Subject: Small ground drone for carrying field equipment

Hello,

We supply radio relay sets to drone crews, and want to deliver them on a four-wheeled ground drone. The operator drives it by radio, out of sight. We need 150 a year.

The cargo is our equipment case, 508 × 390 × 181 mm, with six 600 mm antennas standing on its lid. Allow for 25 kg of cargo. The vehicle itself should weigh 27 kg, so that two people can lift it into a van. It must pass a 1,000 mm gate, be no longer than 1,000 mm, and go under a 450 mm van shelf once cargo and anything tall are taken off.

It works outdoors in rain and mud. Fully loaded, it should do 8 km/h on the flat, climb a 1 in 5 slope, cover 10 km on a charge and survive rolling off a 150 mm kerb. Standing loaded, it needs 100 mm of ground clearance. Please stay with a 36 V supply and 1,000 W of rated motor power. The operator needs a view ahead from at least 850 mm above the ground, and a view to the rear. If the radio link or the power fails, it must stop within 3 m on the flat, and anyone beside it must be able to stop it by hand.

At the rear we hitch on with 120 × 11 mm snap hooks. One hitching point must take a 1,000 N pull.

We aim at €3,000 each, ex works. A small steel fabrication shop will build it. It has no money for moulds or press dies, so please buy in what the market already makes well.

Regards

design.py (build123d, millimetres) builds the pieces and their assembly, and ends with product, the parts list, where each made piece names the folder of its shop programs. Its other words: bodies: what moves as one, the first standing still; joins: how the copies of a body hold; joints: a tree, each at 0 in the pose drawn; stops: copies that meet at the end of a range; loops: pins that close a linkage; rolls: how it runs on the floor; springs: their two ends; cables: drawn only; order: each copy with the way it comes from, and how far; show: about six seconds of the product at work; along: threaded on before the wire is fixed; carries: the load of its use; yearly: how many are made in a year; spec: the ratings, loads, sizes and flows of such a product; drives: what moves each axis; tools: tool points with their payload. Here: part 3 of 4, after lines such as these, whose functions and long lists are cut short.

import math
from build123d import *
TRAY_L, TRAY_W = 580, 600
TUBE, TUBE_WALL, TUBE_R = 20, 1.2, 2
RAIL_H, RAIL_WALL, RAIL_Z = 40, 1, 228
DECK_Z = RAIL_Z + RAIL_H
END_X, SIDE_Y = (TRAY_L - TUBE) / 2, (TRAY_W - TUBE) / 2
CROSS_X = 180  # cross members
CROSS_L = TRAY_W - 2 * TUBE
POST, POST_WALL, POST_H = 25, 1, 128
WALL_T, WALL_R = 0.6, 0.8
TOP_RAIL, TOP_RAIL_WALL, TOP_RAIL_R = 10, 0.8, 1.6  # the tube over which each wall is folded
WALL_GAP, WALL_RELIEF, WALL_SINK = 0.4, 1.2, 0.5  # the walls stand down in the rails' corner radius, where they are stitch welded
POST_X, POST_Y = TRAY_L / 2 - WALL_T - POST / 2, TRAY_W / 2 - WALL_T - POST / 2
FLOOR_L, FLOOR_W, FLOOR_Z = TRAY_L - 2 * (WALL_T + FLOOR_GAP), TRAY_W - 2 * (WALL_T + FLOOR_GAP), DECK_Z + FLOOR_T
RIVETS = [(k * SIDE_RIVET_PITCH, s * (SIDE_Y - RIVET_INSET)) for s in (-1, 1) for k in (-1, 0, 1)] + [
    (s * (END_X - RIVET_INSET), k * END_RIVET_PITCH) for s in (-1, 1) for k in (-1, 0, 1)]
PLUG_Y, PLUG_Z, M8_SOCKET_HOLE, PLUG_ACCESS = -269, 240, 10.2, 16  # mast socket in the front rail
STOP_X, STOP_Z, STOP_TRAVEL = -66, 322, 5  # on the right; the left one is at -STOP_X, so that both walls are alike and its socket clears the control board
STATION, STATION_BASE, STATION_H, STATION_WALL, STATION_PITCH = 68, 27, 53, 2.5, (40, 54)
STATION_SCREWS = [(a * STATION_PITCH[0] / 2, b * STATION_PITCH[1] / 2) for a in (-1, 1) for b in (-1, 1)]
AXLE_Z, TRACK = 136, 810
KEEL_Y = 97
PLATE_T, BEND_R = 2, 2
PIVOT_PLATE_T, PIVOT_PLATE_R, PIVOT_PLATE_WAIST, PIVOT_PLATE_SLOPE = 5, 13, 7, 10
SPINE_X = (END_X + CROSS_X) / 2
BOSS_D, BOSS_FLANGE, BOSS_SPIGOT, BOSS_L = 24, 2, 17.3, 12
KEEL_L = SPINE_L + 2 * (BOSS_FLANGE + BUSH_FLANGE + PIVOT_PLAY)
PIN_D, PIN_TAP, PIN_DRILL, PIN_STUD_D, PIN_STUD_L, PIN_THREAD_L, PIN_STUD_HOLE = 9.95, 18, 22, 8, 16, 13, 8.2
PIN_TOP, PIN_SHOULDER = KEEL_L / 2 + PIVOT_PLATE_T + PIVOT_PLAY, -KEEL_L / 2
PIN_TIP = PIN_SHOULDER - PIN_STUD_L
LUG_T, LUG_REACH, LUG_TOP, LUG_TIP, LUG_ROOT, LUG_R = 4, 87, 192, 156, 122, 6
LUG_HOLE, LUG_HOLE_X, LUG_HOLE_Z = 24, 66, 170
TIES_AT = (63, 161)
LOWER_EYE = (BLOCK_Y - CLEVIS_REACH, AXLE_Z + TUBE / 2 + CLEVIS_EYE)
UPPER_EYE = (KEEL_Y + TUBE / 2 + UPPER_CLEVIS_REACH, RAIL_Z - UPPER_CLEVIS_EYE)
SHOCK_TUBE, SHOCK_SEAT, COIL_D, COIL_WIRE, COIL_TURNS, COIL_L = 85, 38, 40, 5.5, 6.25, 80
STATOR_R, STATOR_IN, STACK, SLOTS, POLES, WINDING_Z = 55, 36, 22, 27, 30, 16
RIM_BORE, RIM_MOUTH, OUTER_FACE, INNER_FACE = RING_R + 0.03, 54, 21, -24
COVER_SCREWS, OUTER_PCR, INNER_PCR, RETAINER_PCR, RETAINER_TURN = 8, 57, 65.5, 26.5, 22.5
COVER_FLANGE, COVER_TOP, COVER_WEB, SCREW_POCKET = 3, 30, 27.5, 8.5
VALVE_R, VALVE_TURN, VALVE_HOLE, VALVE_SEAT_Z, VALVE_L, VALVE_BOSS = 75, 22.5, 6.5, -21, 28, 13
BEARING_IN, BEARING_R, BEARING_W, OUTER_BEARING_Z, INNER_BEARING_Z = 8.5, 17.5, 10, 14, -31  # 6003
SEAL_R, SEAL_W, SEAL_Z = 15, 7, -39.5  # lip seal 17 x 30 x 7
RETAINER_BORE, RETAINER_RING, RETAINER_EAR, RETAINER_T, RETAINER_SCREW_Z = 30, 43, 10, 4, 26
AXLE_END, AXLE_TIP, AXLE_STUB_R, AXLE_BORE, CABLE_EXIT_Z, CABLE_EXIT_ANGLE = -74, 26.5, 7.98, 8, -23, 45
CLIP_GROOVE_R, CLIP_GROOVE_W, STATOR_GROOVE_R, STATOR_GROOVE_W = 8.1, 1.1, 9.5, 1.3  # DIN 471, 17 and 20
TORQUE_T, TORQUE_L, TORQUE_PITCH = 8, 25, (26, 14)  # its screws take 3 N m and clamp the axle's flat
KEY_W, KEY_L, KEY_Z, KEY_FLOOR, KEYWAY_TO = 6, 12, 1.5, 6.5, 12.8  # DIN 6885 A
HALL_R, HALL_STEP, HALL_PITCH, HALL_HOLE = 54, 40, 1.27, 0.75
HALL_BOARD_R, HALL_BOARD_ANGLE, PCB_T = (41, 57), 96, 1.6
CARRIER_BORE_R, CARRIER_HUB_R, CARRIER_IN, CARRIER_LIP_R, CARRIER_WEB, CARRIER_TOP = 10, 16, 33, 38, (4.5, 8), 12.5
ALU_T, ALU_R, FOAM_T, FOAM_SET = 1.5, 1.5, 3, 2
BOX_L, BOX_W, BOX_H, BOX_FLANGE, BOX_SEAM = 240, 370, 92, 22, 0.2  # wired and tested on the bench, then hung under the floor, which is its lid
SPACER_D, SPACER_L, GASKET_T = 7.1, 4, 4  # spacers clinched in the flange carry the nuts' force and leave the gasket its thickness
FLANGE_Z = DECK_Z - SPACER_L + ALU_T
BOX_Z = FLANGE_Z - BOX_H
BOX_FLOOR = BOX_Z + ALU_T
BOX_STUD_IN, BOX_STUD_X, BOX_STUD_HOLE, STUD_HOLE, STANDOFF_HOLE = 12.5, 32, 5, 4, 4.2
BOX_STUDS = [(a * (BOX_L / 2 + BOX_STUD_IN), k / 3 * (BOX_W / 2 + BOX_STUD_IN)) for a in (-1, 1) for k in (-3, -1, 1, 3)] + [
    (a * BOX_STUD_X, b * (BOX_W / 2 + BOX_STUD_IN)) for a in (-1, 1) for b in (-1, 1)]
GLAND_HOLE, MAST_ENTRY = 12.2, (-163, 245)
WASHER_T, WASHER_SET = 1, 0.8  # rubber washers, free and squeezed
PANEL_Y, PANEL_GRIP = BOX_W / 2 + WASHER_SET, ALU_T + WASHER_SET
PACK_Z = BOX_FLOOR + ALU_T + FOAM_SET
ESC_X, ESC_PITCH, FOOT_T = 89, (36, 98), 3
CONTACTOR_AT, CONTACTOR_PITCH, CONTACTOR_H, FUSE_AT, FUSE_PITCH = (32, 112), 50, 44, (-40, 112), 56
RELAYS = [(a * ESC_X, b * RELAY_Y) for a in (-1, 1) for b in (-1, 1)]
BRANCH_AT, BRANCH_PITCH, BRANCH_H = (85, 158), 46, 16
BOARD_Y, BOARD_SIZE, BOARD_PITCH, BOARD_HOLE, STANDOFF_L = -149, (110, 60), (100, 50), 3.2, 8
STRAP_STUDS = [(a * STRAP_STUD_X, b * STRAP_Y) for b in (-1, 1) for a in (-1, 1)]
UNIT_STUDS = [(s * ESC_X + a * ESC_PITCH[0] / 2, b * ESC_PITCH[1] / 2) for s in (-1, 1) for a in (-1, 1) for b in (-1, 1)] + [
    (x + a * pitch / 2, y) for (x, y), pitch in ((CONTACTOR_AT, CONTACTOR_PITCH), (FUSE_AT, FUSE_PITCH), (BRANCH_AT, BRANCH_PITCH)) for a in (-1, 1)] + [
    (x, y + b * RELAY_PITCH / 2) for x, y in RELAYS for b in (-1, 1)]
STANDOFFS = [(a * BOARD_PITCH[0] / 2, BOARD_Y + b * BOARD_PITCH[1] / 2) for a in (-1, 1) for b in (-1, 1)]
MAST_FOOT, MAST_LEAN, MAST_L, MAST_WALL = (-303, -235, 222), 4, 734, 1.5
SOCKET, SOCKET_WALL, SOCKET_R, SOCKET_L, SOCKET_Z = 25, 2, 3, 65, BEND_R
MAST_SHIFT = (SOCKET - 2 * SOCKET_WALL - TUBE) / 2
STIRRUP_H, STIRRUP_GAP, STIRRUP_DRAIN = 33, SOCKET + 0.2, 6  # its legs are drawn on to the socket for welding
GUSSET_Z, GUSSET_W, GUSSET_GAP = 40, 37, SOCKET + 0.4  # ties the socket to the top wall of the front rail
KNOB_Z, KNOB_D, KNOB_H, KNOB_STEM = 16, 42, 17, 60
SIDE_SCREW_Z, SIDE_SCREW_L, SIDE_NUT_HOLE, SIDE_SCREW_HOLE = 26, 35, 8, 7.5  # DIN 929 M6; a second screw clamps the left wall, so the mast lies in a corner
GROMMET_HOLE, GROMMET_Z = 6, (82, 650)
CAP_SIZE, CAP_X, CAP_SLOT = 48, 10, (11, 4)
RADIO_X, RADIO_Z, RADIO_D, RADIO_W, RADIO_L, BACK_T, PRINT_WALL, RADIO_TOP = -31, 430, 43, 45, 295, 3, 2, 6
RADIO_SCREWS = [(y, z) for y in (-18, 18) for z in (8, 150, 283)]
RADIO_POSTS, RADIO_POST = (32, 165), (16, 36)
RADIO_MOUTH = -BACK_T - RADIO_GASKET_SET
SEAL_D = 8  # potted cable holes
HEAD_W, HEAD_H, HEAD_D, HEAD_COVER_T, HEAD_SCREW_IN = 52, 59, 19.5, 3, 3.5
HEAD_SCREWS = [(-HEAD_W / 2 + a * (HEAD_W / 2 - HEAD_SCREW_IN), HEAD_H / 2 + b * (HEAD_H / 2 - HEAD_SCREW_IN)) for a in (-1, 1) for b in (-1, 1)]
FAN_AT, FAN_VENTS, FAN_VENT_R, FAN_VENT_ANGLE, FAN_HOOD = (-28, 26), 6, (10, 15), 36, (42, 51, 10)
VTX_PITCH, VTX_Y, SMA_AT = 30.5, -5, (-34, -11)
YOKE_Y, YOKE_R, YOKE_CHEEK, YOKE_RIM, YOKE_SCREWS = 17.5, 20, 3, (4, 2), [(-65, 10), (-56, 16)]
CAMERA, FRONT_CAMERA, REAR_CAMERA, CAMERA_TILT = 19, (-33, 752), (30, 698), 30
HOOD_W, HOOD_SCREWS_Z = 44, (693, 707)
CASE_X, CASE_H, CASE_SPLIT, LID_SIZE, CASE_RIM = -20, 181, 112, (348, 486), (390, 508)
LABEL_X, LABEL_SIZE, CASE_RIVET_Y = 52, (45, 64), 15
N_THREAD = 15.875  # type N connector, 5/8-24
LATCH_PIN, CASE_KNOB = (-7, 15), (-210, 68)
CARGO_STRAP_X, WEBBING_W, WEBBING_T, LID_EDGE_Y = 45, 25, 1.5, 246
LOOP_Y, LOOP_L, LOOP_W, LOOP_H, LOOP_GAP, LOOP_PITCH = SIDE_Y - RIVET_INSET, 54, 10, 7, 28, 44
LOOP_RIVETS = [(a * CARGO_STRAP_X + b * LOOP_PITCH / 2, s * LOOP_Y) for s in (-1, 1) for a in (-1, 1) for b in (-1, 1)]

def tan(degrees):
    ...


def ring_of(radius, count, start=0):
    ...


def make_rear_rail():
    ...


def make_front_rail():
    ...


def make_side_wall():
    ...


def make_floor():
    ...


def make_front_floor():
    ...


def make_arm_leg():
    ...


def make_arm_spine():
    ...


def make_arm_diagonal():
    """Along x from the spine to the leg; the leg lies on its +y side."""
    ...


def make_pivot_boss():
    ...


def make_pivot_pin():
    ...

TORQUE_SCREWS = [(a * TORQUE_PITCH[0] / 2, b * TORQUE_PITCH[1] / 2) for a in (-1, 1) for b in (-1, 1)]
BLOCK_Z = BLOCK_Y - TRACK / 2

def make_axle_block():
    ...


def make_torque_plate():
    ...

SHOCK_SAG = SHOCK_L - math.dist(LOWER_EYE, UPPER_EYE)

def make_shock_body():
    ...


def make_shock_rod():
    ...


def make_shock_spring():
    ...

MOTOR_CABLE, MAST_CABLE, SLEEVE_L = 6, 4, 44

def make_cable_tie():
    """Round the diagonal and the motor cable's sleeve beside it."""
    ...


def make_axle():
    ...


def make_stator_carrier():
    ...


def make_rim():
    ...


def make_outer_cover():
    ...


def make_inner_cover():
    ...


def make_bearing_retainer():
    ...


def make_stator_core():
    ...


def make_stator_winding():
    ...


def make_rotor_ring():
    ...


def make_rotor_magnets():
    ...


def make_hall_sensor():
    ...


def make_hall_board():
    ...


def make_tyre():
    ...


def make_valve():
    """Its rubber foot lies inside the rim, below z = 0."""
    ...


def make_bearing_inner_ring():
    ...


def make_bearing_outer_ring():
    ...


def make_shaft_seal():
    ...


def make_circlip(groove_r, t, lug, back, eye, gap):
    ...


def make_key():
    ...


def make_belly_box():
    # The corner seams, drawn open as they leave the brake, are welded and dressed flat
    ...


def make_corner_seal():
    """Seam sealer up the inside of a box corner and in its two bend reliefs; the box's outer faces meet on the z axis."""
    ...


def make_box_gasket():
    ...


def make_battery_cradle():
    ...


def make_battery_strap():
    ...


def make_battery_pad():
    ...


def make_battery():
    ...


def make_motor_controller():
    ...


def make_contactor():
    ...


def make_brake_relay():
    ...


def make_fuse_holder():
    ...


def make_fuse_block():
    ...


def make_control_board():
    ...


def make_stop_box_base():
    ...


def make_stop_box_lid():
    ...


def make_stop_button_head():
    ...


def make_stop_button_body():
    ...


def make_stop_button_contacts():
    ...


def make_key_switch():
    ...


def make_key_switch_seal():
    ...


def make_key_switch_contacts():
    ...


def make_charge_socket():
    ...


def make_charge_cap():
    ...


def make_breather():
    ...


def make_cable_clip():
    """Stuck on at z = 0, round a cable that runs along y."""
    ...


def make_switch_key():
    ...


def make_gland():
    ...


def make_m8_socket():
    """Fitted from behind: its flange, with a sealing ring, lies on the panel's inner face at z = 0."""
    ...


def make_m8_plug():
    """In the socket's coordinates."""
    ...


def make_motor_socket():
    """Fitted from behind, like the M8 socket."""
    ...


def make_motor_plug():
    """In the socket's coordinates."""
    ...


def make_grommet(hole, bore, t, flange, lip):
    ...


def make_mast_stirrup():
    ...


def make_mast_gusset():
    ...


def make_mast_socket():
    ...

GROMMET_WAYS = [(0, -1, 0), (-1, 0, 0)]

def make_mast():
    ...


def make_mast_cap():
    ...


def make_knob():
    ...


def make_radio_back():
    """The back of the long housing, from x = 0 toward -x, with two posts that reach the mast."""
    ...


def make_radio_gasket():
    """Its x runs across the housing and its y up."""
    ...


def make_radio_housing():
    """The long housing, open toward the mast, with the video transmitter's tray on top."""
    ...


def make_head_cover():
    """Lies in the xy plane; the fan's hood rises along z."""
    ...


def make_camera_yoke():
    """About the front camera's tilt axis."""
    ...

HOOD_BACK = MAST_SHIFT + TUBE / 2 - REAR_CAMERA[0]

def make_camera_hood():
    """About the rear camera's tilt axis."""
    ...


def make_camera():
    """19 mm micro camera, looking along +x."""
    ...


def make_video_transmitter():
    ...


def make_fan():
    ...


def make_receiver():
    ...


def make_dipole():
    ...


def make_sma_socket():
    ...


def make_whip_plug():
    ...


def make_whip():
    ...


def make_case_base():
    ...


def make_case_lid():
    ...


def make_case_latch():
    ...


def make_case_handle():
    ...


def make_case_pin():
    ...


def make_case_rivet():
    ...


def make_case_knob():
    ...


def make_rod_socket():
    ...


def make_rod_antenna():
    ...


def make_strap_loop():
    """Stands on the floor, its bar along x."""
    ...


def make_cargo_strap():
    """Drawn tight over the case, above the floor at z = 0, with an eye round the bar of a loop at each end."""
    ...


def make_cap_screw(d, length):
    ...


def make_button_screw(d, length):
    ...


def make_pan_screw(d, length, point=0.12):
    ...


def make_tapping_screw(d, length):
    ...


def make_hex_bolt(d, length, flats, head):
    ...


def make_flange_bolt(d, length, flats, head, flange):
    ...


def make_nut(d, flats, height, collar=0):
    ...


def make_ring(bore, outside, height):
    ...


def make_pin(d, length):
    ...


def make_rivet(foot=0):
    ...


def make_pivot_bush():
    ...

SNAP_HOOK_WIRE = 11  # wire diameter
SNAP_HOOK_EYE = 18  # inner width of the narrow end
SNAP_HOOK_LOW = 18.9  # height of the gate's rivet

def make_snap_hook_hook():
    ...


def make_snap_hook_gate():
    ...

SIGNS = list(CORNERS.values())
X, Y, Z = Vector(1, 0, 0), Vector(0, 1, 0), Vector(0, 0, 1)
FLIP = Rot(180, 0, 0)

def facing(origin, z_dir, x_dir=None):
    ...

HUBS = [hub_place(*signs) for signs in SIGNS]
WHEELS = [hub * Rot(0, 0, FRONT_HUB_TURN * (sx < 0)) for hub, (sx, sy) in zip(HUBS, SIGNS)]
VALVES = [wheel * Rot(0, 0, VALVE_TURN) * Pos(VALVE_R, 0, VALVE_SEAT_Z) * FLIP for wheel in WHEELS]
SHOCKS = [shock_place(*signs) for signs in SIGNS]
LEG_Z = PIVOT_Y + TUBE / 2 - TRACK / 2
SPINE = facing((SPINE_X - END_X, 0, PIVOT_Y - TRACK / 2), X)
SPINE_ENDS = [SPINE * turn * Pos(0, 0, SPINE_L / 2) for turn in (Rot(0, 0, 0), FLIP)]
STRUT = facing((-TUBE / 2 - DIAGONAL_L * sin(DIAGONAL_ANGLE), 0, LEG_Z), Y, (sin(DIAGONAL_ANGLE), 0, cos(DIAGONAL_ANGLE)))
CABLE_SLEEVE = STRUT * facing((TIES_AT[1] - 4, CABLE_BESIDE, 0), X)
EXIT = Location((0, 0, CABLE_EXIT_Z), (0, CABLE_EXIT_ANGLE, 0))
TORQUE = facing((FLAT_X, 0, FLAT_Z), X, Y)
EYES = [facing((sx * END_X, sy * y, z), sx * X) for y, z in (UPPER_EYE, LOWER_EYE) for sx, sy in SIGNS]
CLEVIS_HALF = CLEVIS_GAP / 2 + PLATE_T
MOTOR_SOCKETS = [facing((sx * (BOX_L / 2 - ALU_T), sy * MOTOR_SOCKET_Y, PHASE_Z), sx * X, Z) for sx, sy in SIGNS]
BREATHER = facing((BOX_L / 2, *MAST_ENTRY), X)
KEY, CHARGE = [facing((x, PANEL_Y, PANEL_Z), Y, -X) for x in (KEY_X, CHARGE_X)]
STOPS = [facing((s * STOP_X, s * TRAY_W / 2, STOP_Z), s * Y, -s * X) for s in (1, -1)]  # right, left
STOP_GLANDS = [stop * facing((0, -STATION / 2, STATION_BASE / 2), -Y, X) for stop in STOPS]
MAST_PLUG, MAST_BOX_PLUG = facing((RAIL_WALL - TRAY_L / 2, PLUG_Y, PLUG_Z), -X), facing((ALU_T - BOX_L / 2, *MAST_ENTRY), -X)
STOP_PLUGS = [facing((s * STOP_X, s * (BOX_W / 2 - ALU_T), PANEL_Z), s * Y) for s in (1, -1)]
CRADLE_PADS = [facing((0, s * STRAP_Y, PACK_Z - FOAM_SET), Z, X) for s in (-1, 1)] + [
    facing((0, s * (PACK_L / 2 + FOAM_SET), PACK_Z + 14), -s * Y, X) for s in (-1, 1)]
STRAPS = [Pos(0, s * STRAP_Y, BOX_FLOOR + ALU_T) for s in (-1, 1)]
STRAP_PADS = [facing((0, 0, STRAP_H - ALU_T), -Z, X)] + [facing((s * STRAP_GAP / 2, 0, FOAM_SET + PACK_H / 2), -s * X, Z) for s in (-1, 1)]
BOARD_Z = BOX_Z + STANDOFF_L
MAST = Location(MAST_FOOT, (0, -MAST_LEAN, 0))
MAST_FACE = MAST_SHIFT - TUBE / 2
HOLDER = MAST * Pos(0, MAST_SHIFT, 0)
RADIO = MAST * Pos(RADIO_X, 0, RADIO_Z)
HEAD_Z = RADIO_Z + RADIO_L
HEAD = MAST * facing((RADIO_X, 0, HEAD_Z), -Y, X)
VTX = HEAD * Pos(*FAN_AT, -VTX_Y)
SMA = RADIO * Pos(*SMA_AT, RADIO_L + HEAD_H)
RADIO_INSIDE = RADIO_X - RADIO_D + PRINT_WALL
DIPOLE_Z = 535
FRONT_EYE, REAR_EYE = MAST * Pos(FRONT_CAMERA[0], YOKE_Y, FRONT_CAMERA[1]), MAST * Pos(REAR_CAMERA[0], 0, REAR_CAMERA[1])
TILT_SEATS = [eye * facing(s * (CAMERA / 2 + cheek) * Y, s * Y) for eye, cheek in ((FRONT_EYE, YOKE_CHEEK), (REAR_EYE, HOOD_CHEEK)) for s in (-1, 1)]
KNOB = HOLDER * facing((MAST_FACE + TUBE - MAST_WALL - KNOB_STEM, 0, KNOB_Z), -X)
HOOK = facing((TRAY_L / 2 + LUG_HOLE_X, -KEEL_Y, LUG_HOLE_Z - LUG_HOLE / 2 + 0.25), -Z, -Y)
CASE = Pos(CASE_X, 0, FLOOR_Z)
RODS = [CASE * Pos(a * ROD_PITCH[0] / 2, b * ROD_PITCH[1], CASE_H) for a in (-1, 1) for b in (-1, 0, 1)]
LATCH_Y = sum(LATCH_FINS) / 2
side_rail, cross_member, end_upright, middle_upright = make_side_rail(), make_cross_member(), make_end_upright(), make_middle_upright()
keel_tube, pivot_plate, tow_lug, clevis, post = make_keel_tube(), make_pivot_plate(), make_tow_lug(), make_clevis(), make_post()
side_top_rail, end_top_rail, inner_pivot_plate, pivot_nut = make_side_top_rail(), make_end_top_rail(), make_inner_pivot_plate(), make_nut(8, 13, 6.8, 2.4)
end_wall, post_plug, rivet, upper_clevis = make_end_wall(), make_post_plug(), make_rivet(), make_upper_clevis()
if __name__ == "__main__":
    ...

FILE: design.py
    arm_leg, arm_spine, arm_diagonal, axle_block = make_arm_leg(), make_arm_spine(), make_arm_diagonal(), make_axle_block()
    pivot_boss, pivot_bush, pivot_pin, torque_plate, cable_tie = make_pivot_boss(), make_pivot_bush(), make_pivot_pin(), make_torque_plate(), make_cable_tie()
    shock_body, shock_rod, shock_spring = make_shock_body(), make_shock_rod(), make_shock_spring()
    axle, key, carrier, core, winding = make_axle(), make_key(), make_stator_carrier(), make_stator_core(), make_stator_winding()
    hall_sensor, hall_board, seal, valve_nut = make_hall_sensor(), make_hall_board(), make_shaft_seal(), make_ring(6, 8.5, 4)
    circlip, stator_circlip = make_circlip(CLIP_GROOVE_R, 1, 3.8, 2.3, 1.7, 3.3), make_circlip(STATOR_GROOVE_R, 1.2, 4, 2.6, 2, 3.6)
    inner_ring, outer_ring, retainer = make_bearing_inner_ring(), make_bearing_outer_ring(), make_bearing_retainer()
    rim, rotor_ring, magnets, tyre, valve = make_rim(), make_rotor_ring(), make_rotor_magnets(), make_tyre(), make_valve()
    outer_cover, inner_cover = make_outer_cover(), make_inner_cover()
    corner_seal = make_corner_seal()
    side_wall, gland, stop_body, stop_head, stop_contacts = make_side_wall(), make_gland(), make_stop_button_body(), make_stop_button_head(), make_stop_button_contacts()
    stop_base, stop_lid, strap_loop, loop_rivet, cargo_strap = make_stop_box_base(), make_stop_box_lid(), make_strap_loop(), make_rivet(PLATE_T), make_cargo_strap()
    strap, pad, controller, relay, camera = make_battery_strap(), make_battery_pad(), make_motor_controller(), make_brake_relay(), make_camera()
    m8_socket, m8_plug, m8_nut, motor_socket, motor_plug, motor_nut = make_m8_socket(), make_m8_plug(), make_nut(10, 12, 2.5), make_motor_socket(), make_motor_plug(), make_nut(14, 17, 3)
    gland_nut, mast_grommet, spacer = make_nut(12, 18, 5), make_grommet(GROMMET_HOLE, MAST_CABLE, MAST_WALL, 9, 1.5), make_ring(5.1, SPACER_D, SPACER_L)
    pivot_screw, torque_screw, cover_screw, retainer_screw = make_flange_bolt(6, 16, 10, 6.6, 14.2), make_cap_screw(5, 16), make_cap_screw(4, 10), make_button_screw(4, 16)
    shock_bolt, shock_nut, box_stud, box_nut = make_hex_bolt(6, 35, 10, 4), make_nut(6, 10, 5.2, 1.8), make_pin(5, 15), make_nut(5, 8, 4.7, 1.5)
    stud, stud_nut, standoff, board_screw = make_pin(4, 12), make_nut(4, 7, 3.2, 1.8), make_ring(3, STANDOFF_HOLE, STANDOFF_L), make_pan_screw(3, 6)
    shell_screw, radio_screw, vtx_screw = make_tapping_screw(2.9, 9.5), make_tapping_screw(3.5, 9.5), make_tapping_screw(2.2, 6.5)
    yoke_screw, hood_screw, friction_washer = make_cap_screw(2, 6), make_cap_screw(2, 10), make_ring(2.2, 5, WASHER_T)
    cable_bush, exit_bush = make_ring(MOTOR_CABLE + 0.2, AXLE_BORE, SLEEVE_L), make_ring(MOTOR_CABLE + 0.8, AXLE_BORE, 10)
    stop_screw, cable_seal, case_rivet = make_button_screw(4, 10), make_ring(MAST_CABLE, SEAL_D, BACK_T), make_case_rivet()
    case_latch, case_pin, rod_socket, rod_antenna = make_case_latch(), make_case_pin(), make_rod_socket(), make_rod_antenna()
    shell_screws = [RADIO * facing((0, y, z), X) for y, z in RADIO_SCREWS] + [HEAD * Pos(x, y, HEAD_D + HEAD_COVER_T) for x, y in HEAD_SCREWS] + [
        MAST * Pos(x, y, HEAD_Z + 3) for x, y in YOKE_SCREWS] + [MAST * facing((REAR_CAMERA[0] + HOOD_BACK + 3, 0, z), X) for z in HOOD_SCREWS_Z]
    cover_screws = [Pos(x, y, OUTER_FACE + COVER_FLANGE) for x, y in ring_of(OUTER_PCR, COVER_SCREWS)] + [
        Pos(x, y, INNER_FACE - COVER_FLANGE) * FLIP for x, y in ring_of(INNER_PCR, COVER_SCREWS)]
    rail_z, top_in = RAIL_Z + RAIL_H / 2, WALL_T + TOP_RAIL / 2
    assembly = Compound(children=[
        Location((-END_X, 0, rail_z), (0, 0, 90)) * make_front_rail(),  # Front rail-1
        Location((END_X, 0, rail_z), (0, 0, -90)) * make_rear_rail(),  # Rear rail-1
        *[facing((0, s * SIDE_Y, rail_z), Z, s * X) * side_rail for s in (-1, 1)],  # Side rail
        *[facing((s * CROSS_X, -CROSS_L / 2, DECK_Z - TUBE / 2), Y, -Z) * cross_member for s in (-1, 1)],  # Cross member
        *[facing((sx * END_X, sy * KEEL_Y, AXLE_Z + TUBE / 2), Z, -sx * X) * end_upright for sx, sy in SIGNS],  # End upright
        *[facing((sx * CROSS_X, sy * KEEL_Y, AXLE_Z + TUBE / 2), Z, sx * X) * middle_upright for sx, sy in SIGNS],  # Middle upright
        *[facing((sx * SPINE_X - KEEL_L / 2, sy * KEEL_Y, AXLE_Z), X, -Z) * keel_tube for sx, sy in SIGNS],  # Keel tube
        *[facing((s * (SPINE_X + KEEL_L / 2), 0, AXLE_Z), s * X, Y) * pivot_plate for s in (-1, 1)],  # Pivot plate
        *[facing((s * (SPINE_X - KEEL_L / 2), 0, AXLE_Z), -s * X, Y) * inner_pivot_plate for s in (-1, 1)],  # Inner pivot plate
        *[facing((TRAY_L / 2, s * KEEL_Y + LUG_T / 2, LUG_HOLE_Z), -Y, X) * tow_lug for s in (-1, 1)],  # Tow lug
        HOOK * make_snap_hook_hook(),  # Snap hook-1
        HOOK * make_snap_hook_gate(),  # Snap hook gate-1
        *[facing((sx * END_X, sy * UPPER_EYE[0], RAIL_Z), -Z, sy * X) * upper_clevis for sx, sy in SIGNS],  # Upper clevis
        *[facing((sx * END_X, sy * LOWER_EYE[0], AXLE_Z + TUBE / 2), Z, sy * X) * clevis for sx, sy in SIGNS],  # Clevis
        *[Pos(sx * POST_X, sy * POST_Y, DECK_Z) * post for sx, sy in SIGNS],  # Post
        *[Pos(sx * POST_X, sy * POST_Y, DECK_Z + POST_H) * post_plug for sx, sy in SIGNS],  # Post plug
        *[Pos(0, s * (TRAY_W / 2 - top_in), DECK_Z + POST_H - top_in) * side_top_rail for s in (-1, 1)],  # Side top rail
        *[facing((s * (TRAY_L / 2 - top_in), 0, DECK_Z + POST_H - top_in), Z, Y) * end_top_rail for s in (-1, 1)],  # End top rail
        *[facing((0, s * TRAY_W / 2, DECK_Z - WALL_SINK), Z, -s * X) * side_wall for s in (-1, 1)],  # Side wall
        *[facing((s * TRAY_L / 2, 0, DECK_Z - WALL_SINK), Z, s * Y) * end_wall for s in (-1, 1)],  # End wall
        Pos(0, 0, DECK_Z) * make_floor(),  # Floor-1
        Pos(0, 0, DECK_Z) * make_front_floor(),  # Front floor-1
        *[Pos(x, y, FLOOR_Z) * rivet for x, y in RIVETS],  # Rivet
        *[Pos(a * CARGO_STRAP_X, b * LOOP_Y, FLOOR_Z) * strap_loop for a in (-1, 1) for b in (-1, 1)],  # Strap loop
        *[Pos(x, y, FLOOR_Z + PLATE_T) * loop_rivet for x, y in LOOP_RIVETS],  # Loop rivet
        *[Pos(s * CARGO_STRAP_X, 0, FLOOR_Z) * cargo_strap for s in (-1, 1)],  # Cargo strap
        *[place * m8_socket for place in (MAST_PLUG, MAST_BOX_PLUG)],  # Mast connector
        *[place * m8_socket for place in STOP_PLUGS],  # Stop connector
        *[place * Pos(0, 0, t) * m8_nut for place, t in ((MAST_PLUG, RAIL_WALL), (MAST_BOX_PLUG, ALU_T), (STOP_PLUGS[0], ALU_T), (STOP_PLUGS[1], ALU_T))],  # Connector nut
        Pos(-CROSS_X, (MAST_ENTRY[0] + PLUG_Y) / 2, DECK_Z - TUBE) * FLIP * make_cable_clip(),  # Cable clip-1
        facing((TUBE - TRAY_L / 2, PLUG_Y, PLUG_Z), X) * make_grommet(PLUG_ACCESS, 12, RAIL_WALL, 21, 2),  # Rail grommet-1
        *[hub * Pos(0, 0, LEG_Z) * arm_leg for hub in HUBS],  # Arm leg
        *[hub * Pos(SPINE.position) * arm_spine for hub in HUBS],  # Arm spine
        *[hub * STRUT * arm_diagonal for hub in HUBS],  # Arm diagonal
        *[hub * end * pivot_boss for hub in HUBS for end in SPINE_ENDS],  # Pivot boss
        *[hub * end * Pos(0, 0, BOSS_FLANGE) * pivot_bush for hub in HUBS for end in SPINE_ENDS],  # Pivot bush
        *[hub * SPINE * pivot_pin for hub in HUBS],  # Pivot pin
        *[hub * SPINE * Pos(0, 0, PIN_TOP) * pivot_screw for hub in HUBS],  # Pivot screw
        *[hub * SPINE * Pos(0, 0, PIN_SHOULDER - PIVOT_PLATE_T) * FLIP * pivot_nut for hub in HUBS],  # Pivot nut
        *[hub * Pos(0, 0, BLOCK_Z) * axle_block for hub in HUBS],  # Axle block
        *[hub * TORQUE * torque_plate for hub in HUBS],  # Torque plate
        *[hub * TORQUE * Pos(y, x, TORQUE_T) * torque_screw for hub in HUBS for y, x in TORQUE_SCREWS],  # Torque screw
        *[hub * STRUT * Pos(along, 0, 0) * cable_tie for hub in HUBS for along in TIES_AT],  # Cable tie
        *[hub * CABLE_SLEEVE * cable_bush for hub in HUBS],  # Cable sleeve
        *[hub * Pos(0, 0, BLOCK_Z - 3) * cable_bush for hub in HUBS],  # Cable bush
        *[hub * EXIT * Pos(0, 0, 4) * exit_bush for hub in HUBS],  # Exit bush
        *[place * shock_body for place in SHOCKS],  # Shock body
        *[place * Pos(0, 0, -SHOCK_SAG) * shock_rod for place in SHOCKS],  # Shock rod
        *[place * Pos(0, 0, SHOCK_SEAT) * shock_spring for place in SHOCKS],  # Shock spring
        *[eye * Pos(0, 0, CLEVIS_HALF) * shock_bolt for eye in EYES],  # Shock bolt
        *[eye * FLIP * Pos(0, 0, CLEVIS_HALF) * shock_nut for eye in EYES],  # Shock nut
        *[hub * axle for hub in HUBS],  # Axle
        *[hub * facing((-KEY_FLOOR, 0, KEY_Z), -X, Z) * key for hub in HUBS],  # Key
        *[hub * Rot(0, 0, 180) * carrier for hub in HUBS],  # Stator carrier
        *[hub * core for hub in HUBS],  # Stator core
        *[hub * winding for hub in HUBS],  # Stator winding
        *[hub * Rot(0, 0, k * HALL_STEP) * Pos(HALL_R, 0, -STACK / 2) * hall_sensor for hub in HUBS for k in (-1, 0, 1)],  # Hall sensor
        *[hub * Pos(0, 0, -WINDING_Z) * FLIP * hall_board for hub in HUBS],  # Hall board
        *[hub * Pos(0, 0, z) * inner_ring for hub in HUBS for z in (INNER_BEARING_Z, OUTER_BEARING_Z)],  # Bearing inner ring
        *[hub * Pos(0, 0, z) * outer_ring for hub in HUBS for z in (INNER_BEARING_Z, OUTER_BEARING_Z)],  # Bearing outer ring
        *[hub * Pos(0, 0, OUTER_BEARING_Z + BEARING_W) * circlip for hub in HUBS],  # Circlip
        *[hub * Pos(0, 0, CARRIER_WEB[1]) * stator_circlip for hub in HUBS],  # Stator circlip
        *[wheel * rim for wheel in WHEELS],  # Rim
        *[wheel * rotor_ring for wheel in WHEELS],  # Rotor ring
        *[wheel * magnets for wheel in WHEELS],  # Rotor magnets
        *[wheel * outer_cover for wheel in WHEELS],  # Outer cover
        *[wheel * inner_cover for wheel in WHEELS],  # Inner cover
        *[wheel * Pos(0, 0, SEAL_Z) * seal for wheel in WHEELS],  # Shaft seal
        *[wheel * Location((0, 0, OUTER_BEARING_Z - RETAINER_T), (0, 0, RETAINER_TURN)) * retainer for wheel in WHEELS],  # Bearing retainer
        *[wheel * Pos(x, y, RETAINER_SCREW_Z) * retainer_screw for wheel in WHEELS for x, y in ring_of(RETAINER_PCR, 4, RETAINER_TURN)],  # Retainer screw
        *[wheel * place * cover_screw for wheel in WHEELS for place in cover_screws],  # Cover screw
        *[wheel * tyre for wheel in WHEELS],  # Tyre
        *[place * valve for place in VALVES],  # Valve
        *[place * Pos(0, 0, VALVE_SEAT_Z - INNER_FACE) * valve_nut for place in VALVES],  # Valve nut
        Pos(0, 0, BOX_Z) * make_belly_box(),  # Belly box-1
        *[Location((sx * BOX_L / 2, sy * BOX_W / 2, BOX_Z), (0, 0, 180 - 90 * k)) * corner_seal for k, (sx, sy) in enumerate(SIGNS)],  # Corner seal
        Pos(0, 0, (FLANGE_Z + DECK_Z - GASKET_T) / 2) * make_box_gasket(),  # Box gasket-1
        *[Pos(x, y, FLANGE_Z - ALU_T) * spacer for x, y in BOX_STUDS],  # Box spacer
        *[Pos(x, y, FLOOR_Z) * FLIP * box_stud for x, y in BOX_STUDS],  # Box stud
        *[Pos(x, y, FLANGE_Z - ALU_T) * FLIP * box_nut for x, y in BOX_STUDS],  # Box nut
        *[Pos(x, y, BOX_Z) * stud for x, y in STRAP_STUDS + UNIT_STUDS],  # Stud
        *[Pos(x, y, BOX_FLOOR + FOOT_T) * stud_nut for x, y in STRAP_STUDS + UNIT_STUDS],  # Stud nut
        *[Pos(x, y, BOX_Z) * standoff for x, y in STANDOFFS],  # Standoff
        *[Pos(x, y, BOARD_Z + PCB_T) * board_screw for x, y in STANDOFFS],  # Board screw
        Pos(0, BOARD_Y, BOARD_Z) * make_control_board(),  # Control board-1
        Pos(0, 0, BOX_FLOOR) * make_battery_cradle(),  # Battery cradle-1
        *[place * pad for place in CRADLE_PADS + [strap_place * side for strap_place in STRAPS for side in STRAP_PADS]],  # Battery pad
        Pos(0, 0, PACK_Z) * make_battery(),  # Battery-1
        *[place * strap for place in STRAPS],  # Battery strap
        *[Pos(s * ESC_X, 0, BOX_FLOOR) * controller for s in (-1, 1)],  # Motor controller
        Pos(*CONTACTOR_AT, BOX_FLOOR) * make_contactor(),  # Contactor-1
        *[Pos(x, y, BOX_FLOOR) * relay for x, y in RELAYS],  # Brake relay
        Pos(*FUSE_AT, BOX_FLOOR) * make_fuse_holder(),  # Fuse holder-1
        Pos(*BRANCH_AT, BOX_FLOOR) * make_fuse_block(),  # Fuse block-1
        BREATHER * make_breather(),  # Breather-1
        *[place * motor_socket for place in MOTOR_SOCKETS],  # Motor socket
        *[place * Pos(0, 0, ALU_T) * motor_nut for place in MOTOR_SOCKETS],  # Motor socket nut
        *[place * motor_plug for place in MOTOR_SOCKETS],  # Motor plug
        *[place * gland for place in STOP_GLANDS],  # Gland
        *[place * FLIP * Pos(0, 0, t) * gland_nut for place, t in ((STOP_GLANDS[0], STATION_WALL), (BREATHER, ALU_T), (STOP_GLANDS[1], STATION_WALL))],  # Gland nut

        CHARGE * Pos(0, 0, -WASHER_SET) * make_ring(16, 20, WASHER_T),  # Panel seal-1
        KEY * Pos(0, 0, -WASHER_SET) * make_key_switch_seal(),  # Key switch seal-1
        *[stop * stop_body for stop in STOPS],  # Stop button body
        *[stop * stop_head for stop in STOPS],  # Stop button head
        *[stop * stop_contacts for stop in STOPS],  # Stop button contacts
        *[stop * stop_base for stop in STOPS],  # Stop box base
        *[stop * stop_lid for stop in STOPS],  # Stop box lid
        *[stop * Pos(x, y, -WALL_T) * FLIP * stop_screw for stop in STOPS for x, y in STATION_SCREWS],  # Stop screw
        *[stop * Pos(x, y, STATION_WALL) * stud_nut for stop in STOPS for x, y in STATION_SCREWS],  # Stop nut
        *[place * m8_plug for place in STOP_PLUGS],  # Stop plug
        KEY * make_key_switch(),  # Key switch-1
        KEY * make_switch_key(),  # Switch key-1
        KEY * FLIP * Pos(0, 0, PANEL_GRIP) * make_ring(22, 28.6, 5),  # Key switch nut-1
        KEY * make_key_switch_contacts(),  # Key switch contacts-1
        CHARGE * make_charge_socket(),  # Charge socket-1
        CHARGE * FLIP * Pos(0, 0, PANEL_GRIP) * make_nut(16, 19, 3),  # Charge socket nut-1
        CHARGE * make_charge_cap(),  # Charge cap-1
        HOLDER * make_mast_stirrup(),  # Mast stirrup-1
        HOLDER * Pos(0, 0, SOCKET_Z) * make_mast_socket(),  # Mast socket-1
        HOLDER * Pos(0, 0, GUSSET_Z) * make_mast_gusset(),  # Mast gusset-1
        HOLDER * facing((-SOCKET / 2, 0, KNOB_Z), -X, Z) * make_nut(8, 14, 6.5),  # Weld nut-1
        HOLDER * facing((0, STIRRUP_GAP / 2 + PLATE_T, SIDE_SCREW_Z), Y, X) * make_nut(6, 11, 5),  # Side nut-1
        MAST * facing((0, MAST_WALL - TUBE / 2 + SIDE_SCREW_L, SIDE_SCREW_Z), Y) * make_hex_bolt(6, SIDE_SCREW_L, 10, 4),  # Side screw-1
        KNOB * make_knob(),  # Knob-1
        KNOB * FLIP * make_pin(8, KNOB_STEM),  # Knob stem-1
        MAST * Pos(MAST_SHIFT, 0, 0) * make_mast(),  # Mast-1
        MAST * Pos(CAP_X, 0, MAST_L) * make_mast_cap(),  # Mast cap-1
        *[MAST * facing((MAST_SHIFT, 0, z), way) * Pos(0, 0, TUBE / 2) * mast_grommet for way, z in zip(GROMMET_WAYS, GROMMET_Z)],  # Mast grommet
        *[place * m8_plug for place in (MAST_PLUG, MAST_BOX_PLUG)],  # Mast plug
        RADIO * make_radio_back(),  # Radio back-1
        *[MAST * facing((MAST_FACE - BACK_T, 0, RADIO_Z + z), -X) * radio_screw for z in RADIO_POSTS],  # Radio screw
        RADIO * make_radio_housing(),  # Radio housing-1
        RADIO * facing((RADIO_MOUTH, 0, 0), X, Y) * make_radio_gasket(),  # Radio gasket-1
        *[RADIO * place * cable_seal for place in (facing((0, 0, GROMMET_Z[1] - RADIO_Z), -X), Pos(FAN_AT[0], -HEAD_D / 2, RADIO_L + PRINT_WALL))],  # Cable seal
        MAST * Pos(RADIO_INSIDE, 0, GROMMET_Z[1]) * make_receiver(),  # Receiver-1
        MAST * Pos(RADIO_INSIDE, 0, DIPOLE_Z) * make_dipole(),  # Dipole-1
        VTX * make_video_transmitter(),  # Video transmitter-1
        VTX * Pos(0, 0, 12) * make_fan(),  # Fan-1
        *[VTX * Pos(a * VTX_PITCH / 2, b * VTX_PITCH / 2, 2) * vtx_screw for a, b in SIGNS],  # Transmitter screw
        HEAD * Pos(0, 0, HEAD_D) * make_head_cover(),  # Head cover-1
        SMA * make_sma_socket(),  # SMA socket-1
        SMA * make_nut(6.35, 8, 2),  # SMA nut-1
        SMA * Pos(0, 0, 2.5) * make_whip_plug(),  # Whip plug-1
        SMA * Pos(0, 0, 2.5) * make_whip(),  # Whip-1
        FRONT_EYE * make_camera_yoke(),  # Camera yoke-1
        REAR_EYE * make_camera_hood(),  # Camera hood-1
        *[place * camera for place in (FRONT_EYE * Rot(0, 0, 180), REAR_EYE)],  # Camera
        *[seat * Pos(0, 0, WASHER_SET) * yoke_screw for seat in TILT_SEATS[:2]],  # Yoke screw
        *[seat * Pos(0, 0, WASHER_SET) * hood_screw for seat in TILT_SEATS[2:]],  # Hood screw
        *[seat * friction_washer for seat in TILT_SEATS],  # Friction washer
        *[place * shell_screw for place in shell_screws],  # Shell screw
        CASE * make_case_base(),  # Case base-1
        CASE * make_case_lid(),  # Case lid-1
        *[CASE * Pos(CASE_RIM[0] / 2, s * LATCH_Y, CASE_SPLIT) * case_latch for s in (-1, 1)],  # Case latch
        *[CASE * facing((CASE_RIM[0] / 2 + LATCH_PIN[0], s * LATCH_Y, CASE_SPLIT + LATCH_PIN[1]), Y) * case_pin for s in (-1, 1)],  # Case pin
        CASE * facing((LID_SIZE[0] / 2, *CASE_KNOB), X) * make_case_knob(),  # Case knob-1
        *[CASE * facing((CASE_RIM[0] / 2 - 13, s * CASE_RIVET_Y, CASE_SPLIT - 4), X) * case_rivet for s in (-1, 1)],  # Case rivet
        CASE * Pos(CASE_RIM[0] / 2 - 13, 0, CASE_SPLIT - 25) * make_case_handle(),  # Case handle-1
        *[place * rod_socket for place in RODS],  # Rod socket
        *[place * rod_antenna for place in RODS],  # Rod antenna
    ])


# ======================================================================== product
def xyz(vector):
    return [round(c, 3) for c in Vector(vector)]


def on(place, *point):
    return (place * Pos(*point)).position


def span(name, first, last):
    return [f"{name}-{k}" for k in range(first, last + 1)]


def share(name, corner, each=1):
    """The copies of a piece that belong to one corner, counted from 1."""
    return span(name, (corner - 1) * each + 1, corner * each)


def made(name, material, finish, **more):
    return {name: {"folder": name.lower().replace(" ", "_"), "material": material, "finish": finish, **more}}


def bought(name, sold_as, finish, material, grams, **more):
    return {name: {"bought": sold_as, "finish": finish, "material": material, "grams": grams, **more}}


def thread(male, d, pitch, start, end):
    return [{"male": male, "d": d, "pitch": pitch, "from": xyz(start), "to": xyz(end)}]


def put(copies, way=None, travel=30):
    copies = [copies] if isinstance(copies, str) else copies
    return {"put": copies} if way is None else {"put": copies, "from": xyz(way), "travel": travel}


def cable(d, corners, bodies=("frame",), finish="black rubber"):
    """Straight runs between corners, joined by bends of a little over three diameters; the last body carries the rest."""
    points = [Vector(p) for p in corners]
    ways = [(b - a).normalized() for a, b in zip(points, points[1:])]
    carried = [bodies[min(k, len(bodies) - 1)] for k in range(len(points))]
    through = [[carried[0], xyz(points[0]), xyz(ways[0])]]
    for body, point, before, after in zip(carried[1:], points[1:], ways, ways[1:]):
        reach = 3.1 * d * tan(before.get_angle(after) / 2)
        through += [[body, xyz(point - before * reach), xyz(before)], [body, xyz(point + after * reach), xyz(after)]]
    return {"d": d, "finish": finish, "through": through + [[carried[-1], xyz(points[-1]), xyz(ways[-1])]]}


def arch(d, start, end, z, finish, via=()):
    """A wire that rises from one terminal, runs level at z and drops on to another."""
    return cable(d, [start, (*start[:2], z), *[(*p, z) for p in via], (*end[:2], z), end], finish=finish)


GREEN, BLACK, BRIGHT = "#56652a paint", "#1b1b1b paint", "zinc steel"
STEEL, STRONG, SHEET, ALU = "mild steel S235", "structural steel S355", "steel DC01", "aluminium 5052-H32"
HUB_WHEEL = "hub-motor wheel 36 V 250 W, 6 N m, 12 N m peak, Hall sensors, winding thermistor, single-sided 16 mm axle, sealed, with tubeless tyre 90/65-6.5 and lead"
SHOCK = "coil-over shock absorber 150 mm, 53 N/mm, preloaded 1.5 mm by its collar, 17 mm to the bump rubber"
CARGO = "equipment case 508 x 390 x 181 with six antenna sockets"
STOP_BUTTON = "emergency stop station 68 x 68, 40 mm head, 2 NC, twist to release, IP65, M12 entry"
M8_SOCKET = "circular connector M8 A, {} pins, panel, rear mount, with sealing ring, IP67, 30 V, 2 A"
M8_PLUG = "moulded circular cable plug M8 A, {} pins, straight, IP67, 30 V, 2 A"
M8_SOCKET_THREADS = thread(True, 10, 0.75, (0, 0, 0), (0, 0, 8)) + thread(False, 8, 1, (0, 0, 3), (0, 0, 8))
M8_PLUG_THREAD = thread(True, 8, 1, (0, 0, 4), (0, 0, 8))
TRANSMITTER = "video transmitter 5.8 GHz 2.5 W, 12 V, two switched inputs, conformal-coated, with heat sink and IP55 fan"
SNAP_HOOK, KEY_SWITCH = "snap hook DIN 5299 C 120 x 11, zinc steel, 300 kg", "key switch for a 22 mm hole, off and on, 1 NO, 10 A"
WHIP, CLAMP_KNOB = "whip antenna 170 mm with SMA plug", "fluted clamping knob 42 with stud M8 x 60 and nylon friction patch"
LOCKED = " with thread-locking patch"

pieces = {
    **made("Front rail", STEEL, GREEN), **made("Rear rail", STEEL, GREEN), **made("Side rail", STEEL, GREEN), **made("Post", STEEL, GREEN),
    **made("Side top rail", STEEL, GREEN), **made("End top rail", STEEL, GREEN), **made("Side wall", SHEET, GREEN),
    **made("End wall", SHEET, GREEN), **made("Floor", ALU, GREEN), **made("Front floor", ALU, GREEN),
    **made("Cross member", STEEL, BLACK), **made("End upright", STEEL, BLACK), **made("Middle upright", STEEL, BLACK), **made("Keel tube", STEEL, BLACK),
    **made("Pivot plate", STRONG, BLACK), **made("Inner pivot plate", STRONG, BLACK), **made("Tow lug", STEEL, BLACK),
    **made("Clevis", STEEL, BLACK), **made("Upper clevis", STEEL, BLACK),
    **made("Arm leg", STEEL, BLACK), **made("Arm spine", STEEL, BLACK), **made("Arm diagonal", STEEL, BLACK), **made("Pivot boss", STEEL, BLACK),
    **made("Pivot pin", "stainless steel 303", "stainless steel",
           threads=thread(False, 6, 1, PIN_TOP * Z, (PIN_TOP - PIN_TAP) * Z) + thread(True, PIN_STUD_D, 1.25, PIN_TIP * Z, (PIN_TIP + PIN_THREAD_L) * Z)),
    **made("Axle block", STEEL, BLACK), **made("Torque plate", STRONG, BRIGHT),
    **made("Control board", "FR4", "green plastic"), **made("Belly box", ALU, BLACK),
    **made("Box gasket", "foam", "black rubber"), **made("Battery pad", "foam", "black rubber"), **made("Radio gasket", "foam", "black rubber"),
    **made("Battery cradle", ALU, "aluminium"), **made("Battery strap", ALU, "aluminium"),
    **made("Mast", STEEL, GREEN), **made("Mast cap", STEEL, GREEN), **made("Mast socket", STEEL, GREEN), **made("Mast stirrup", STEEL, GREEN),
    **made("Mast gusset", STEEL, GREEN),
    **made("Radio back", "PA12", "black plastic"), **made("Radio housing", "PA12", "black plastic"), **made("Head cover", "PA12", "black plastic"),
    **made("Camera yoke", "PA12", "black plastic"), **made("Camera hood", "PA12", GREEN),
    **bought("Stator core", HUB_WHEEL, "steel", "steel", 560), **bought("Stator winding", HUB_WHEEL, "copper", "copper", 270),
    **bought("Rotor ring", HUB_WHEEL, "steel", "steel", 220), **bought("Rotor magnets", HUB_WHEEL, "nickel", "neodymium", 140),
    **bought("Axle", HUB_WHEEL, "blackened steel", "steel", 174), **bought("Stator carrier", HUB_WHEEL, "aluminium", "aluminium", 79),
    **bought("Rim", HUB_WHEEL, BLACK, "aluminium", 490), **bought("Outer cover", HUB_WHEEL, BLACK, "aluminium", 170), **bought("Inner cover", HUB_WHEEL, BLACK, "aluminium", 166),
    **bought("Bearing inner ring", HUB_WHEEL, "steel", "steel", 14), **bought("Bearing outer ring", HUB_WHEEL, "steel", "steel", 25),
    **bought("Bearing retainer", HUB_WHEEL, BRIGHT, "steel", 33), **bought("Shaft seal", HUB_WHEEL, "black rubber", "rubber NBR", 7.4),
    **bought("Circlip", HUB_WHEEL, "blackened steel", "spring steel", 0.8), **bought("Stator circlip", HUB_WHEEL, "blackened steel", "spring steel", 1.3),
    **bought("Key", HUB_WHEEL, "steel", "steel", 3), **bought("Cover screw", HUB_WHEEL, "blackened steel", "steel", 1.5), **bought("Retainer screw", HUB_WHEEL, "blackened steel", "steel", 2),
    **bought("Hall board", HUB_WHEEL, "green plastic", "FR4", 4), **bought("Hall sensor", HUB_WHEEL, "black plastic", "plastic", 0.1),
    **bought("Cable bush", HUB_WHEEL, "black rubber", "silicone", 1), **bought("Exit bush", HUB_WHEEL, "black rubber", "silicone", 0.2),
    **bought("Tyre", HUB_WHEEL, "#232323 rubber", "rubber", 750), **bought("Valve", HUB_WHEEL, "brass", "brass", 6), **bought("Valve nut", HUB_WHEEL, "brass", "brass", 1),
    **bought("Motor plug", "moulded hub-motor plug 11 x 36, keyed, push-in with sealing lips, 3 x 25 A and 6 signal contacts, IP66", "black plastic", "plastic", 8),
    **bought("Motor socket", "hub-motor panel socket M14 x 1, keyed, rear mount, with sealing ring, 3 x 25 A and 6 signal contacts, IP66", "black plastic", "plastic", 7,
             threads=thread(True, 14, 1, (0, 0, 0), (0, 0, 10))),
    **bought("Motor socket nut", "panel nut M14 x 1, brass", "nickel", "brass", 2.5, threads=thread(False, 14, 1, (0, 0, 0), (0, 0, 3))),
    **bought("Pivot screw", "hex flange bolt M6 x 16, class 8.8, zinc plated, DIN 6921," + LOCKED, BRIGHT, "steel, class 8.8", 8.2, threads=thread(True, 6, 1, (0, 0, 0), (0, 0, -16))),
    **bought("Pivot bush", "flanged plain bush 10 x 12 x 10, flange 18, plastic", "dark grey plastic", "plastic", 0.71),
    **bought("Shock body", SHOCK, "black paint", "aluminium", 75), **bought("Shock rod", SHOCK, "black paint", "steel", 70),
    **bought("Shock spring", SHOCK, "dark grey paint", "spring steel", 125),
    **bought("Cable tie", "cable tie 4.8 x 200, nylon, 220 N", "white plastic", "PA6", 1, flexible=True),
    **bought("Cable sleeve", "slit silicone cable sleeve 8 x 6 x 44", "black rubber", "silicone", 1),
    **bought("Rivet", "blind rivet 4 x 6, dome, aluminium, grip 1 to 3", "aluminium", "aluminium", 0.3, set=True),
    **bought("Strap loop", "footman loop for 25 mm webbing, steel, two holes 44 apart", BRIGHT, "steel", 9),
    **bought("Loop rivet", "blind rivet 4 x 10, dome, steel, grip 4 to 6", BRIGHT, "steel", 1.5, set=True),
    **bought("Cargo strap", "cam-buckle strap 25 mm, polyester, with a sewn eye at each end", "black plastic", "plastic", 90, flexible=True),
    **bought("Post plug", "tube end plug or cap, plug for tube 25 x 25 x 1-2.5", "#2a2a2a plastic", "LDPE", 3.7),
    **bought("Snap hook", SNAP_HOOK, BRIGHT, "mild steel", 148.2), **bought("Snap hook gate", SNAP_HOOK, BRIGHT, "mild steel", 41.8),
    **bought("Battery", "lithium-ion battery pack 10S2P 36 V 10 Ah, 50 A, 80 A for 10 s, 20 A charge, with common-port BMS protection and thermistor", "blue plastic", "plastic", 1650),
    **bought("Motor controller", "dual brushless motor controller 36 V, 2 x 20 A peak phase current, battery current limit 24 A, Hall, thermistor and enable inputs, reversible, regenerative brake",
             "aluminium", "aluminium", 230),
    **bought("Contactor", "DC contactor 48 V 80 A, coil 12 V 2 W", "black plastic", "plastic", 160),
    **bought("Brake relay", "power relay with mounting flange, 2 change-over contacts 30 A, coil 12 V 1.7 W", "black plastic", "plastic", 70),
    **bought("Fuse holder", "MIDI fuse holder with fuse 50 A, 58 V", "black plastic", "plastic", 30),
    **bought("Fuse block", "fuse block, three separate ways, 58 V, with mini blade fuses 3 A, 2 A and 2 A", "black plastic", "plastic", 20),
    **bought("Breather", "membrane vent plug M12 x 1.5, IP68", "black plastic", "PA6", 2, threads=thread(True, 12, 1.5, (0, 0, 0), (0, 0, -7))),
    **bought("Corner seal", "polyurethane seam sealer", "black rubber", "rubber", 0.4),
    **bought("Cable clip", "self-adhesive cable clip for 4 mm cable", "black plastic", "PA6", 0.5),
    **bought("Gland", "sealed nylon cable gland, thread M12 x 1.5, for cable to 7 mm", "black plastic", "PA6", 3.5, threads=thread(True, 12, 1.5, (0, 0, 0), (0, 0, -7))),
    **bought("Gland nut", "gland lock nut M12 x 1.5, nylon", "black plastic", "PA6", 1, threads=thread(False, 12, 1.5, (0, 0, 0), (0, 0, 5))),
    **bought("Stop box base", STOP_BUTTON, "grey plastic", "abs", 55), **bought("Stop box lid", STOP_BUTTON, "yellow plastic", "abs", 40),
    **bought("Stop button body", STOP_BUTTON, "black plastic", "PA6", 14), **bought("Stop button head", STOP_BUTTON, "red plastic", "PA6", 14),
    **bought("Stop button contacts", STOP_BUTTON, "black plastic", "plastic", 16),
    **bought("Key switch", KEY_SWITCH, "black plastic", "plastic", 12, threads=thread(True, 22, 1.5, (0, 0, -PANEL_GRIP), (0, 0, -12))),
    **bought("Switch key", KEY_SWITCH, "chrome", "zinc", 20), **bought("Key switch contacts", KEY_SWITCH, "black plastic", "plastic", 20),
    **bought("Panel seal", "flat sealing washer 16 x 20 x 1, EPDM", "black rubber", "rubber EPDM", 0.1),
    **bought("Key switch seal", "notched sealing washer 22 x 30 x 1 of the key switch, EPDM", "black rubber", "rubber EPDM", 0.4),
    **bought("Key switch nut", "ring nut M22 x 1.5 of the key switch", "black plastic", "plastic", 2, threads=thread(False, 22, 1.5, (0, 0, 0), (0, 0, 5))),
    **bought("Charge socket", "circular connector M12 A, 3 pins, panel, front mount, 250 V, 4 A", "nickel", "brass", 20,
             threads=thread(True, 16, 1.5, (0, 0, -15), (0, 0, 0)) + thread(False, 12, 1, (0, 0, -5), (0, 0, 4))),
    **bought("Charge socket nut", "panel nut M16 x 1.5, brass", "nickel", "brass", 2.8, threads=thread(False, 16, 1.5, (0, 0, 0), (0, 0, 3))),
    **bought("Charge cap", "sealing cap for an M12 socket, IP67", "black plastic", "PA6", 2, threads=thread(True, 12, 1, (0, 0, -3), (0, 0, 4))),
    **bought("Mast connector", M8_SOCKET.format(6), "black plastic", "brass", 6, threads=M8_SOCKET_THREADS),
    **bought("Stop connector", M8_SOCKET.format(4), "black plastic", "brass", 6, threads=M8_SOCKET_THREADS),
    **bought("Mast plug", M8_PLUG.format(6), "nickel", "brass", 8, threads=M8_PLUG_THREAD), **bought("Stop plug", M8_PLUG.format(4), "nickel", "brass", 8, threads=M8_PLUG_THREAD),
    **bought("Connector nut", "panel nut M10 x 0.75, brass", "black plastic", "brass", 1, threads=thread(False, 10, 0.75, (0, 0, 0), (0, 0, 2.5))),
    **bought("Cable seal", "polyurethane potting compound", "black rubber", "rubber", 0.1),
    **bought("Box spacer", "self-clinching spacer 5.1 x 7.1 x 4, unthreaded", BRIGHT, "steel", 0.6),
    **bought("Side nut", "hexagon weld nut DIN 929 M6", GREEN, "steel", 3, threads=thread(False, 6, 1, (0, 0, 0), (0, 0, 5))),
    **bought("Rail grommet", "open rubber grommet, groove 16 x 1, bore 12", "black rubber", "rubber", 1, flexible=True),
    **bought("Mast grommet", "rubber grommet for a 6 mm hole, 6 x 4, 1.5 mm panel", "black rubber", "rubber", 0.5, flexible=True),
    **bought("Weld nut", "hexagon weld nut DIN 929 M8", GREEN, "steel", 5, threads=thread(False, 8, 1.25, (0, 0, 0), (0, 0, 6.5))),
    **bought("Knob", CLAMP_KNOB, "black plastic", "PA6", 22),
    **bought("Knob stem", CLAMP_KNOB, BRIGHT, "steel", 20, threads=thread(True, 8, 1.25, (0, 0, 0), (0, 0, KNOB_STEM))),
    **bought("Receiver", "radio control receiver 868 MHz, 5 V, serial output at 3.3 V", "black plastic", "plastic", 8),
    **bought("Dipole", "dipole antenna 868 MHz, self-adhesive, with coaxial lead", "black plastic", "plastic", 4),
    **bought("Video transmitter", TRANSMITTER, "blackened steel", "aluminium", 24), **bought("Fan", TRANSMITTER, "black plastic", "plastic", 6),
    **bought("SMA socket", "SMA bulkhead socket 1/4-36 with pigtail", "brass", "brass", 4, threads=thread(True, 6.35, 0.706, (0, 0, -PRINT_WALL), (0, 0, 8))),
    **bought("SMA nut", "SMA panel nut 1/4-36, brass", "brass", "brass", 0.4, threads=thread(False, 6.35, 0.706, (0, 0, 0), (0, 0, 2))),
    **bought("Whip plug", WHIP, "brass", "brass", 5, threads=thread(False, 6.35, 0.706, (0, 0, 0), (0, 0, 5.5))), **bought("Whip", WHIP, "black plastic", "plastic", 6),
    **bought("Camera", "micro video camera 19 x 19, 12 V, 0.6 W", "black plastic", "plastic", 9,
             threads=[t for s in (-1, 1) for t in thread(False, 2, 0.4, s * CAMERA / 2 * Y, s * (CAMERA / 2 - 4) * Y)]),
    **bought("Friction washer", "silicone washer 2.2 x 5 x 1", "black rubber", "silicone", 0.02),
    **bought("Case base", CARGO, "#262626 plastic", "PP", 4200, prop=True), **bought("Case lid", CARGO, "#262626 plastic", "PP", 1100, prop=True),
    **bought("Case latch", CARGO, "#262626 plastic", "PP", 15, prop=True), **bought("Case handle", CARGO, "#262626 plastic", "PP", 45, prop=True),
    **bought("Case pin", CARGO, "stainless steel", "steel", 8, prop=True), **bought("Case knob", CARGO, "#262626 plastic", "PP", 12, prop=True),
    **bought("Case rivet", CARGO, "stainless steel", "steel", 1, prop=True),
    **bought("Rod socket", CARGO, "chrome", "brass", 45, prop=True, threads=thread(True, N_THREAD, 1.058, (0, 0, 13), (0, 0, 22))),
    **bought("Rod antenna", "rod antenna 600 mm with type N plug", "#202020 plastic", "plastic", 220, prop=True, threads=thread(False, N_THREAD, 1.058, (0, 0, 13), (0, 0, 23))),
    "Torque screw": {"bought": "ISO4762 M5x16" + LOCKED}, "Side screw": {"bought": "ISO4017 M6x35" + LOCKED},
    "Pivot nut": {"bought": "ISO7040 M8"}, "Shock bolt": {"bought": "ISO4017 M6x35"}, "Shock nut": {"bought": "ISO7040 M6"}, "Box stud": {"bought": "STUD M5x15"}, "Box nut": {"bought": "ISO7040 M5"},
    "Stop screw": {"bought": "ISO7380 M4x10"}, "Stop nut": {"bought": "ISO10511 M4"}, "Stud": {"bought": "STUD M4x12"}, "Stud nut": {"bought": "ISO10511 M4"},
    "Standoff": {"bought": "STANDOFF M3x8"}, "Board screw": {"bought": "ISO7045 M3x6" + LOCKED},
    "Shell screw": {"bought": "TAPPING 2.9x9.5"}, "Radio screw": {"bought": "TAPPING 3.5x9.5"},
    "Transmitter screw": {"bought": "TAPPING 2.2x6.5"}, "Yoke screw": {"bought": "ISO4762 M2x6" + LOCKED}, "Hood screw": {"bought": "ISO4762 M2x10" + LOCKED},
}

bodies = {"frame": [], "front camera": ["Camera-1", *span("Yoke screw", 1, 2), *span("Friction washer", 1, 2)], "rear camera": ["Camera-2", *span("Hood screw", 1, 2), *span("Friction washer", 3, 4)],
          "stop button": ["Stop button head-1"], "left stop button": ["Stop button head-2"], "key": ["Switch key-1"], "hook gate": ["Snap hook gate-1"]}
joints = [
    {"name": "front camera tilt", "type": "hinge", "on": "frame", "moves": "front camera", "at": xyz(FRONT_EYE.position), "axis": xyz(Y),
     "range": [-CAMERA_TILT, CAMERA_TILT], "holds_by": ["Friction washer-1", "Camera yoke-1"]},
    {"name": "rear camera tilt", "type": "hinge", "on": "frame", "moves": "rear camera", "at": xyz(REAR_EYE.position), "axis": xyz(Y),
     "range": [-CAMERA_TILT, CAMERA_TILT], "holds_by": ["Friction washer-3", "Camera hood-1"]},
    *[{"name": name, "type": "slide", "on": "frame", "moves": name, "at": xyz(stop.position), "axis": xyz(way), "range": [0, STOP_TRAVEL]}
      for name, stop, way in zip(("stop button", "left stop button"), STOPS, (-Y, Y))],  # a twist releases it
    {"name": "key", "type": "hinge", "on": "frame", "moves": "key", "at": xyz(KEY.position), "axis": xyz(Y), "range": [0, 90]},
    {"name": "hook gate", "type": "hinge", "on": "frame", "moves": "hook gate", "at": xyz(on(HOOK, (SNAP_HOOK_EYE + SNAP_HOOK_WIRE) / 2, 0, SNAP_HOOK_LOW)),
     "axis": xyz(on(HOOK, 0, -1, 0) - HOOK.position), "range": [0, 30]}]
FLOOR_STUDS, SPACERS, STUDS = span("Box stud", 1, len(BOX_STUDS)), span("Box spacer", 1, len(BOX_STUDS)), span("Stud", 1, len(STRAP_STUDS + UNIT_STUDS))
SIDE_WALLS, END_WALLS = span("Side wall", 1, 2), span("End wall", 1, 2)
PADS_OF = {"Battery strap-1": span("Battery pad", 5, 7), "Battery strap-2": span("Battery pad", 8, 10)}
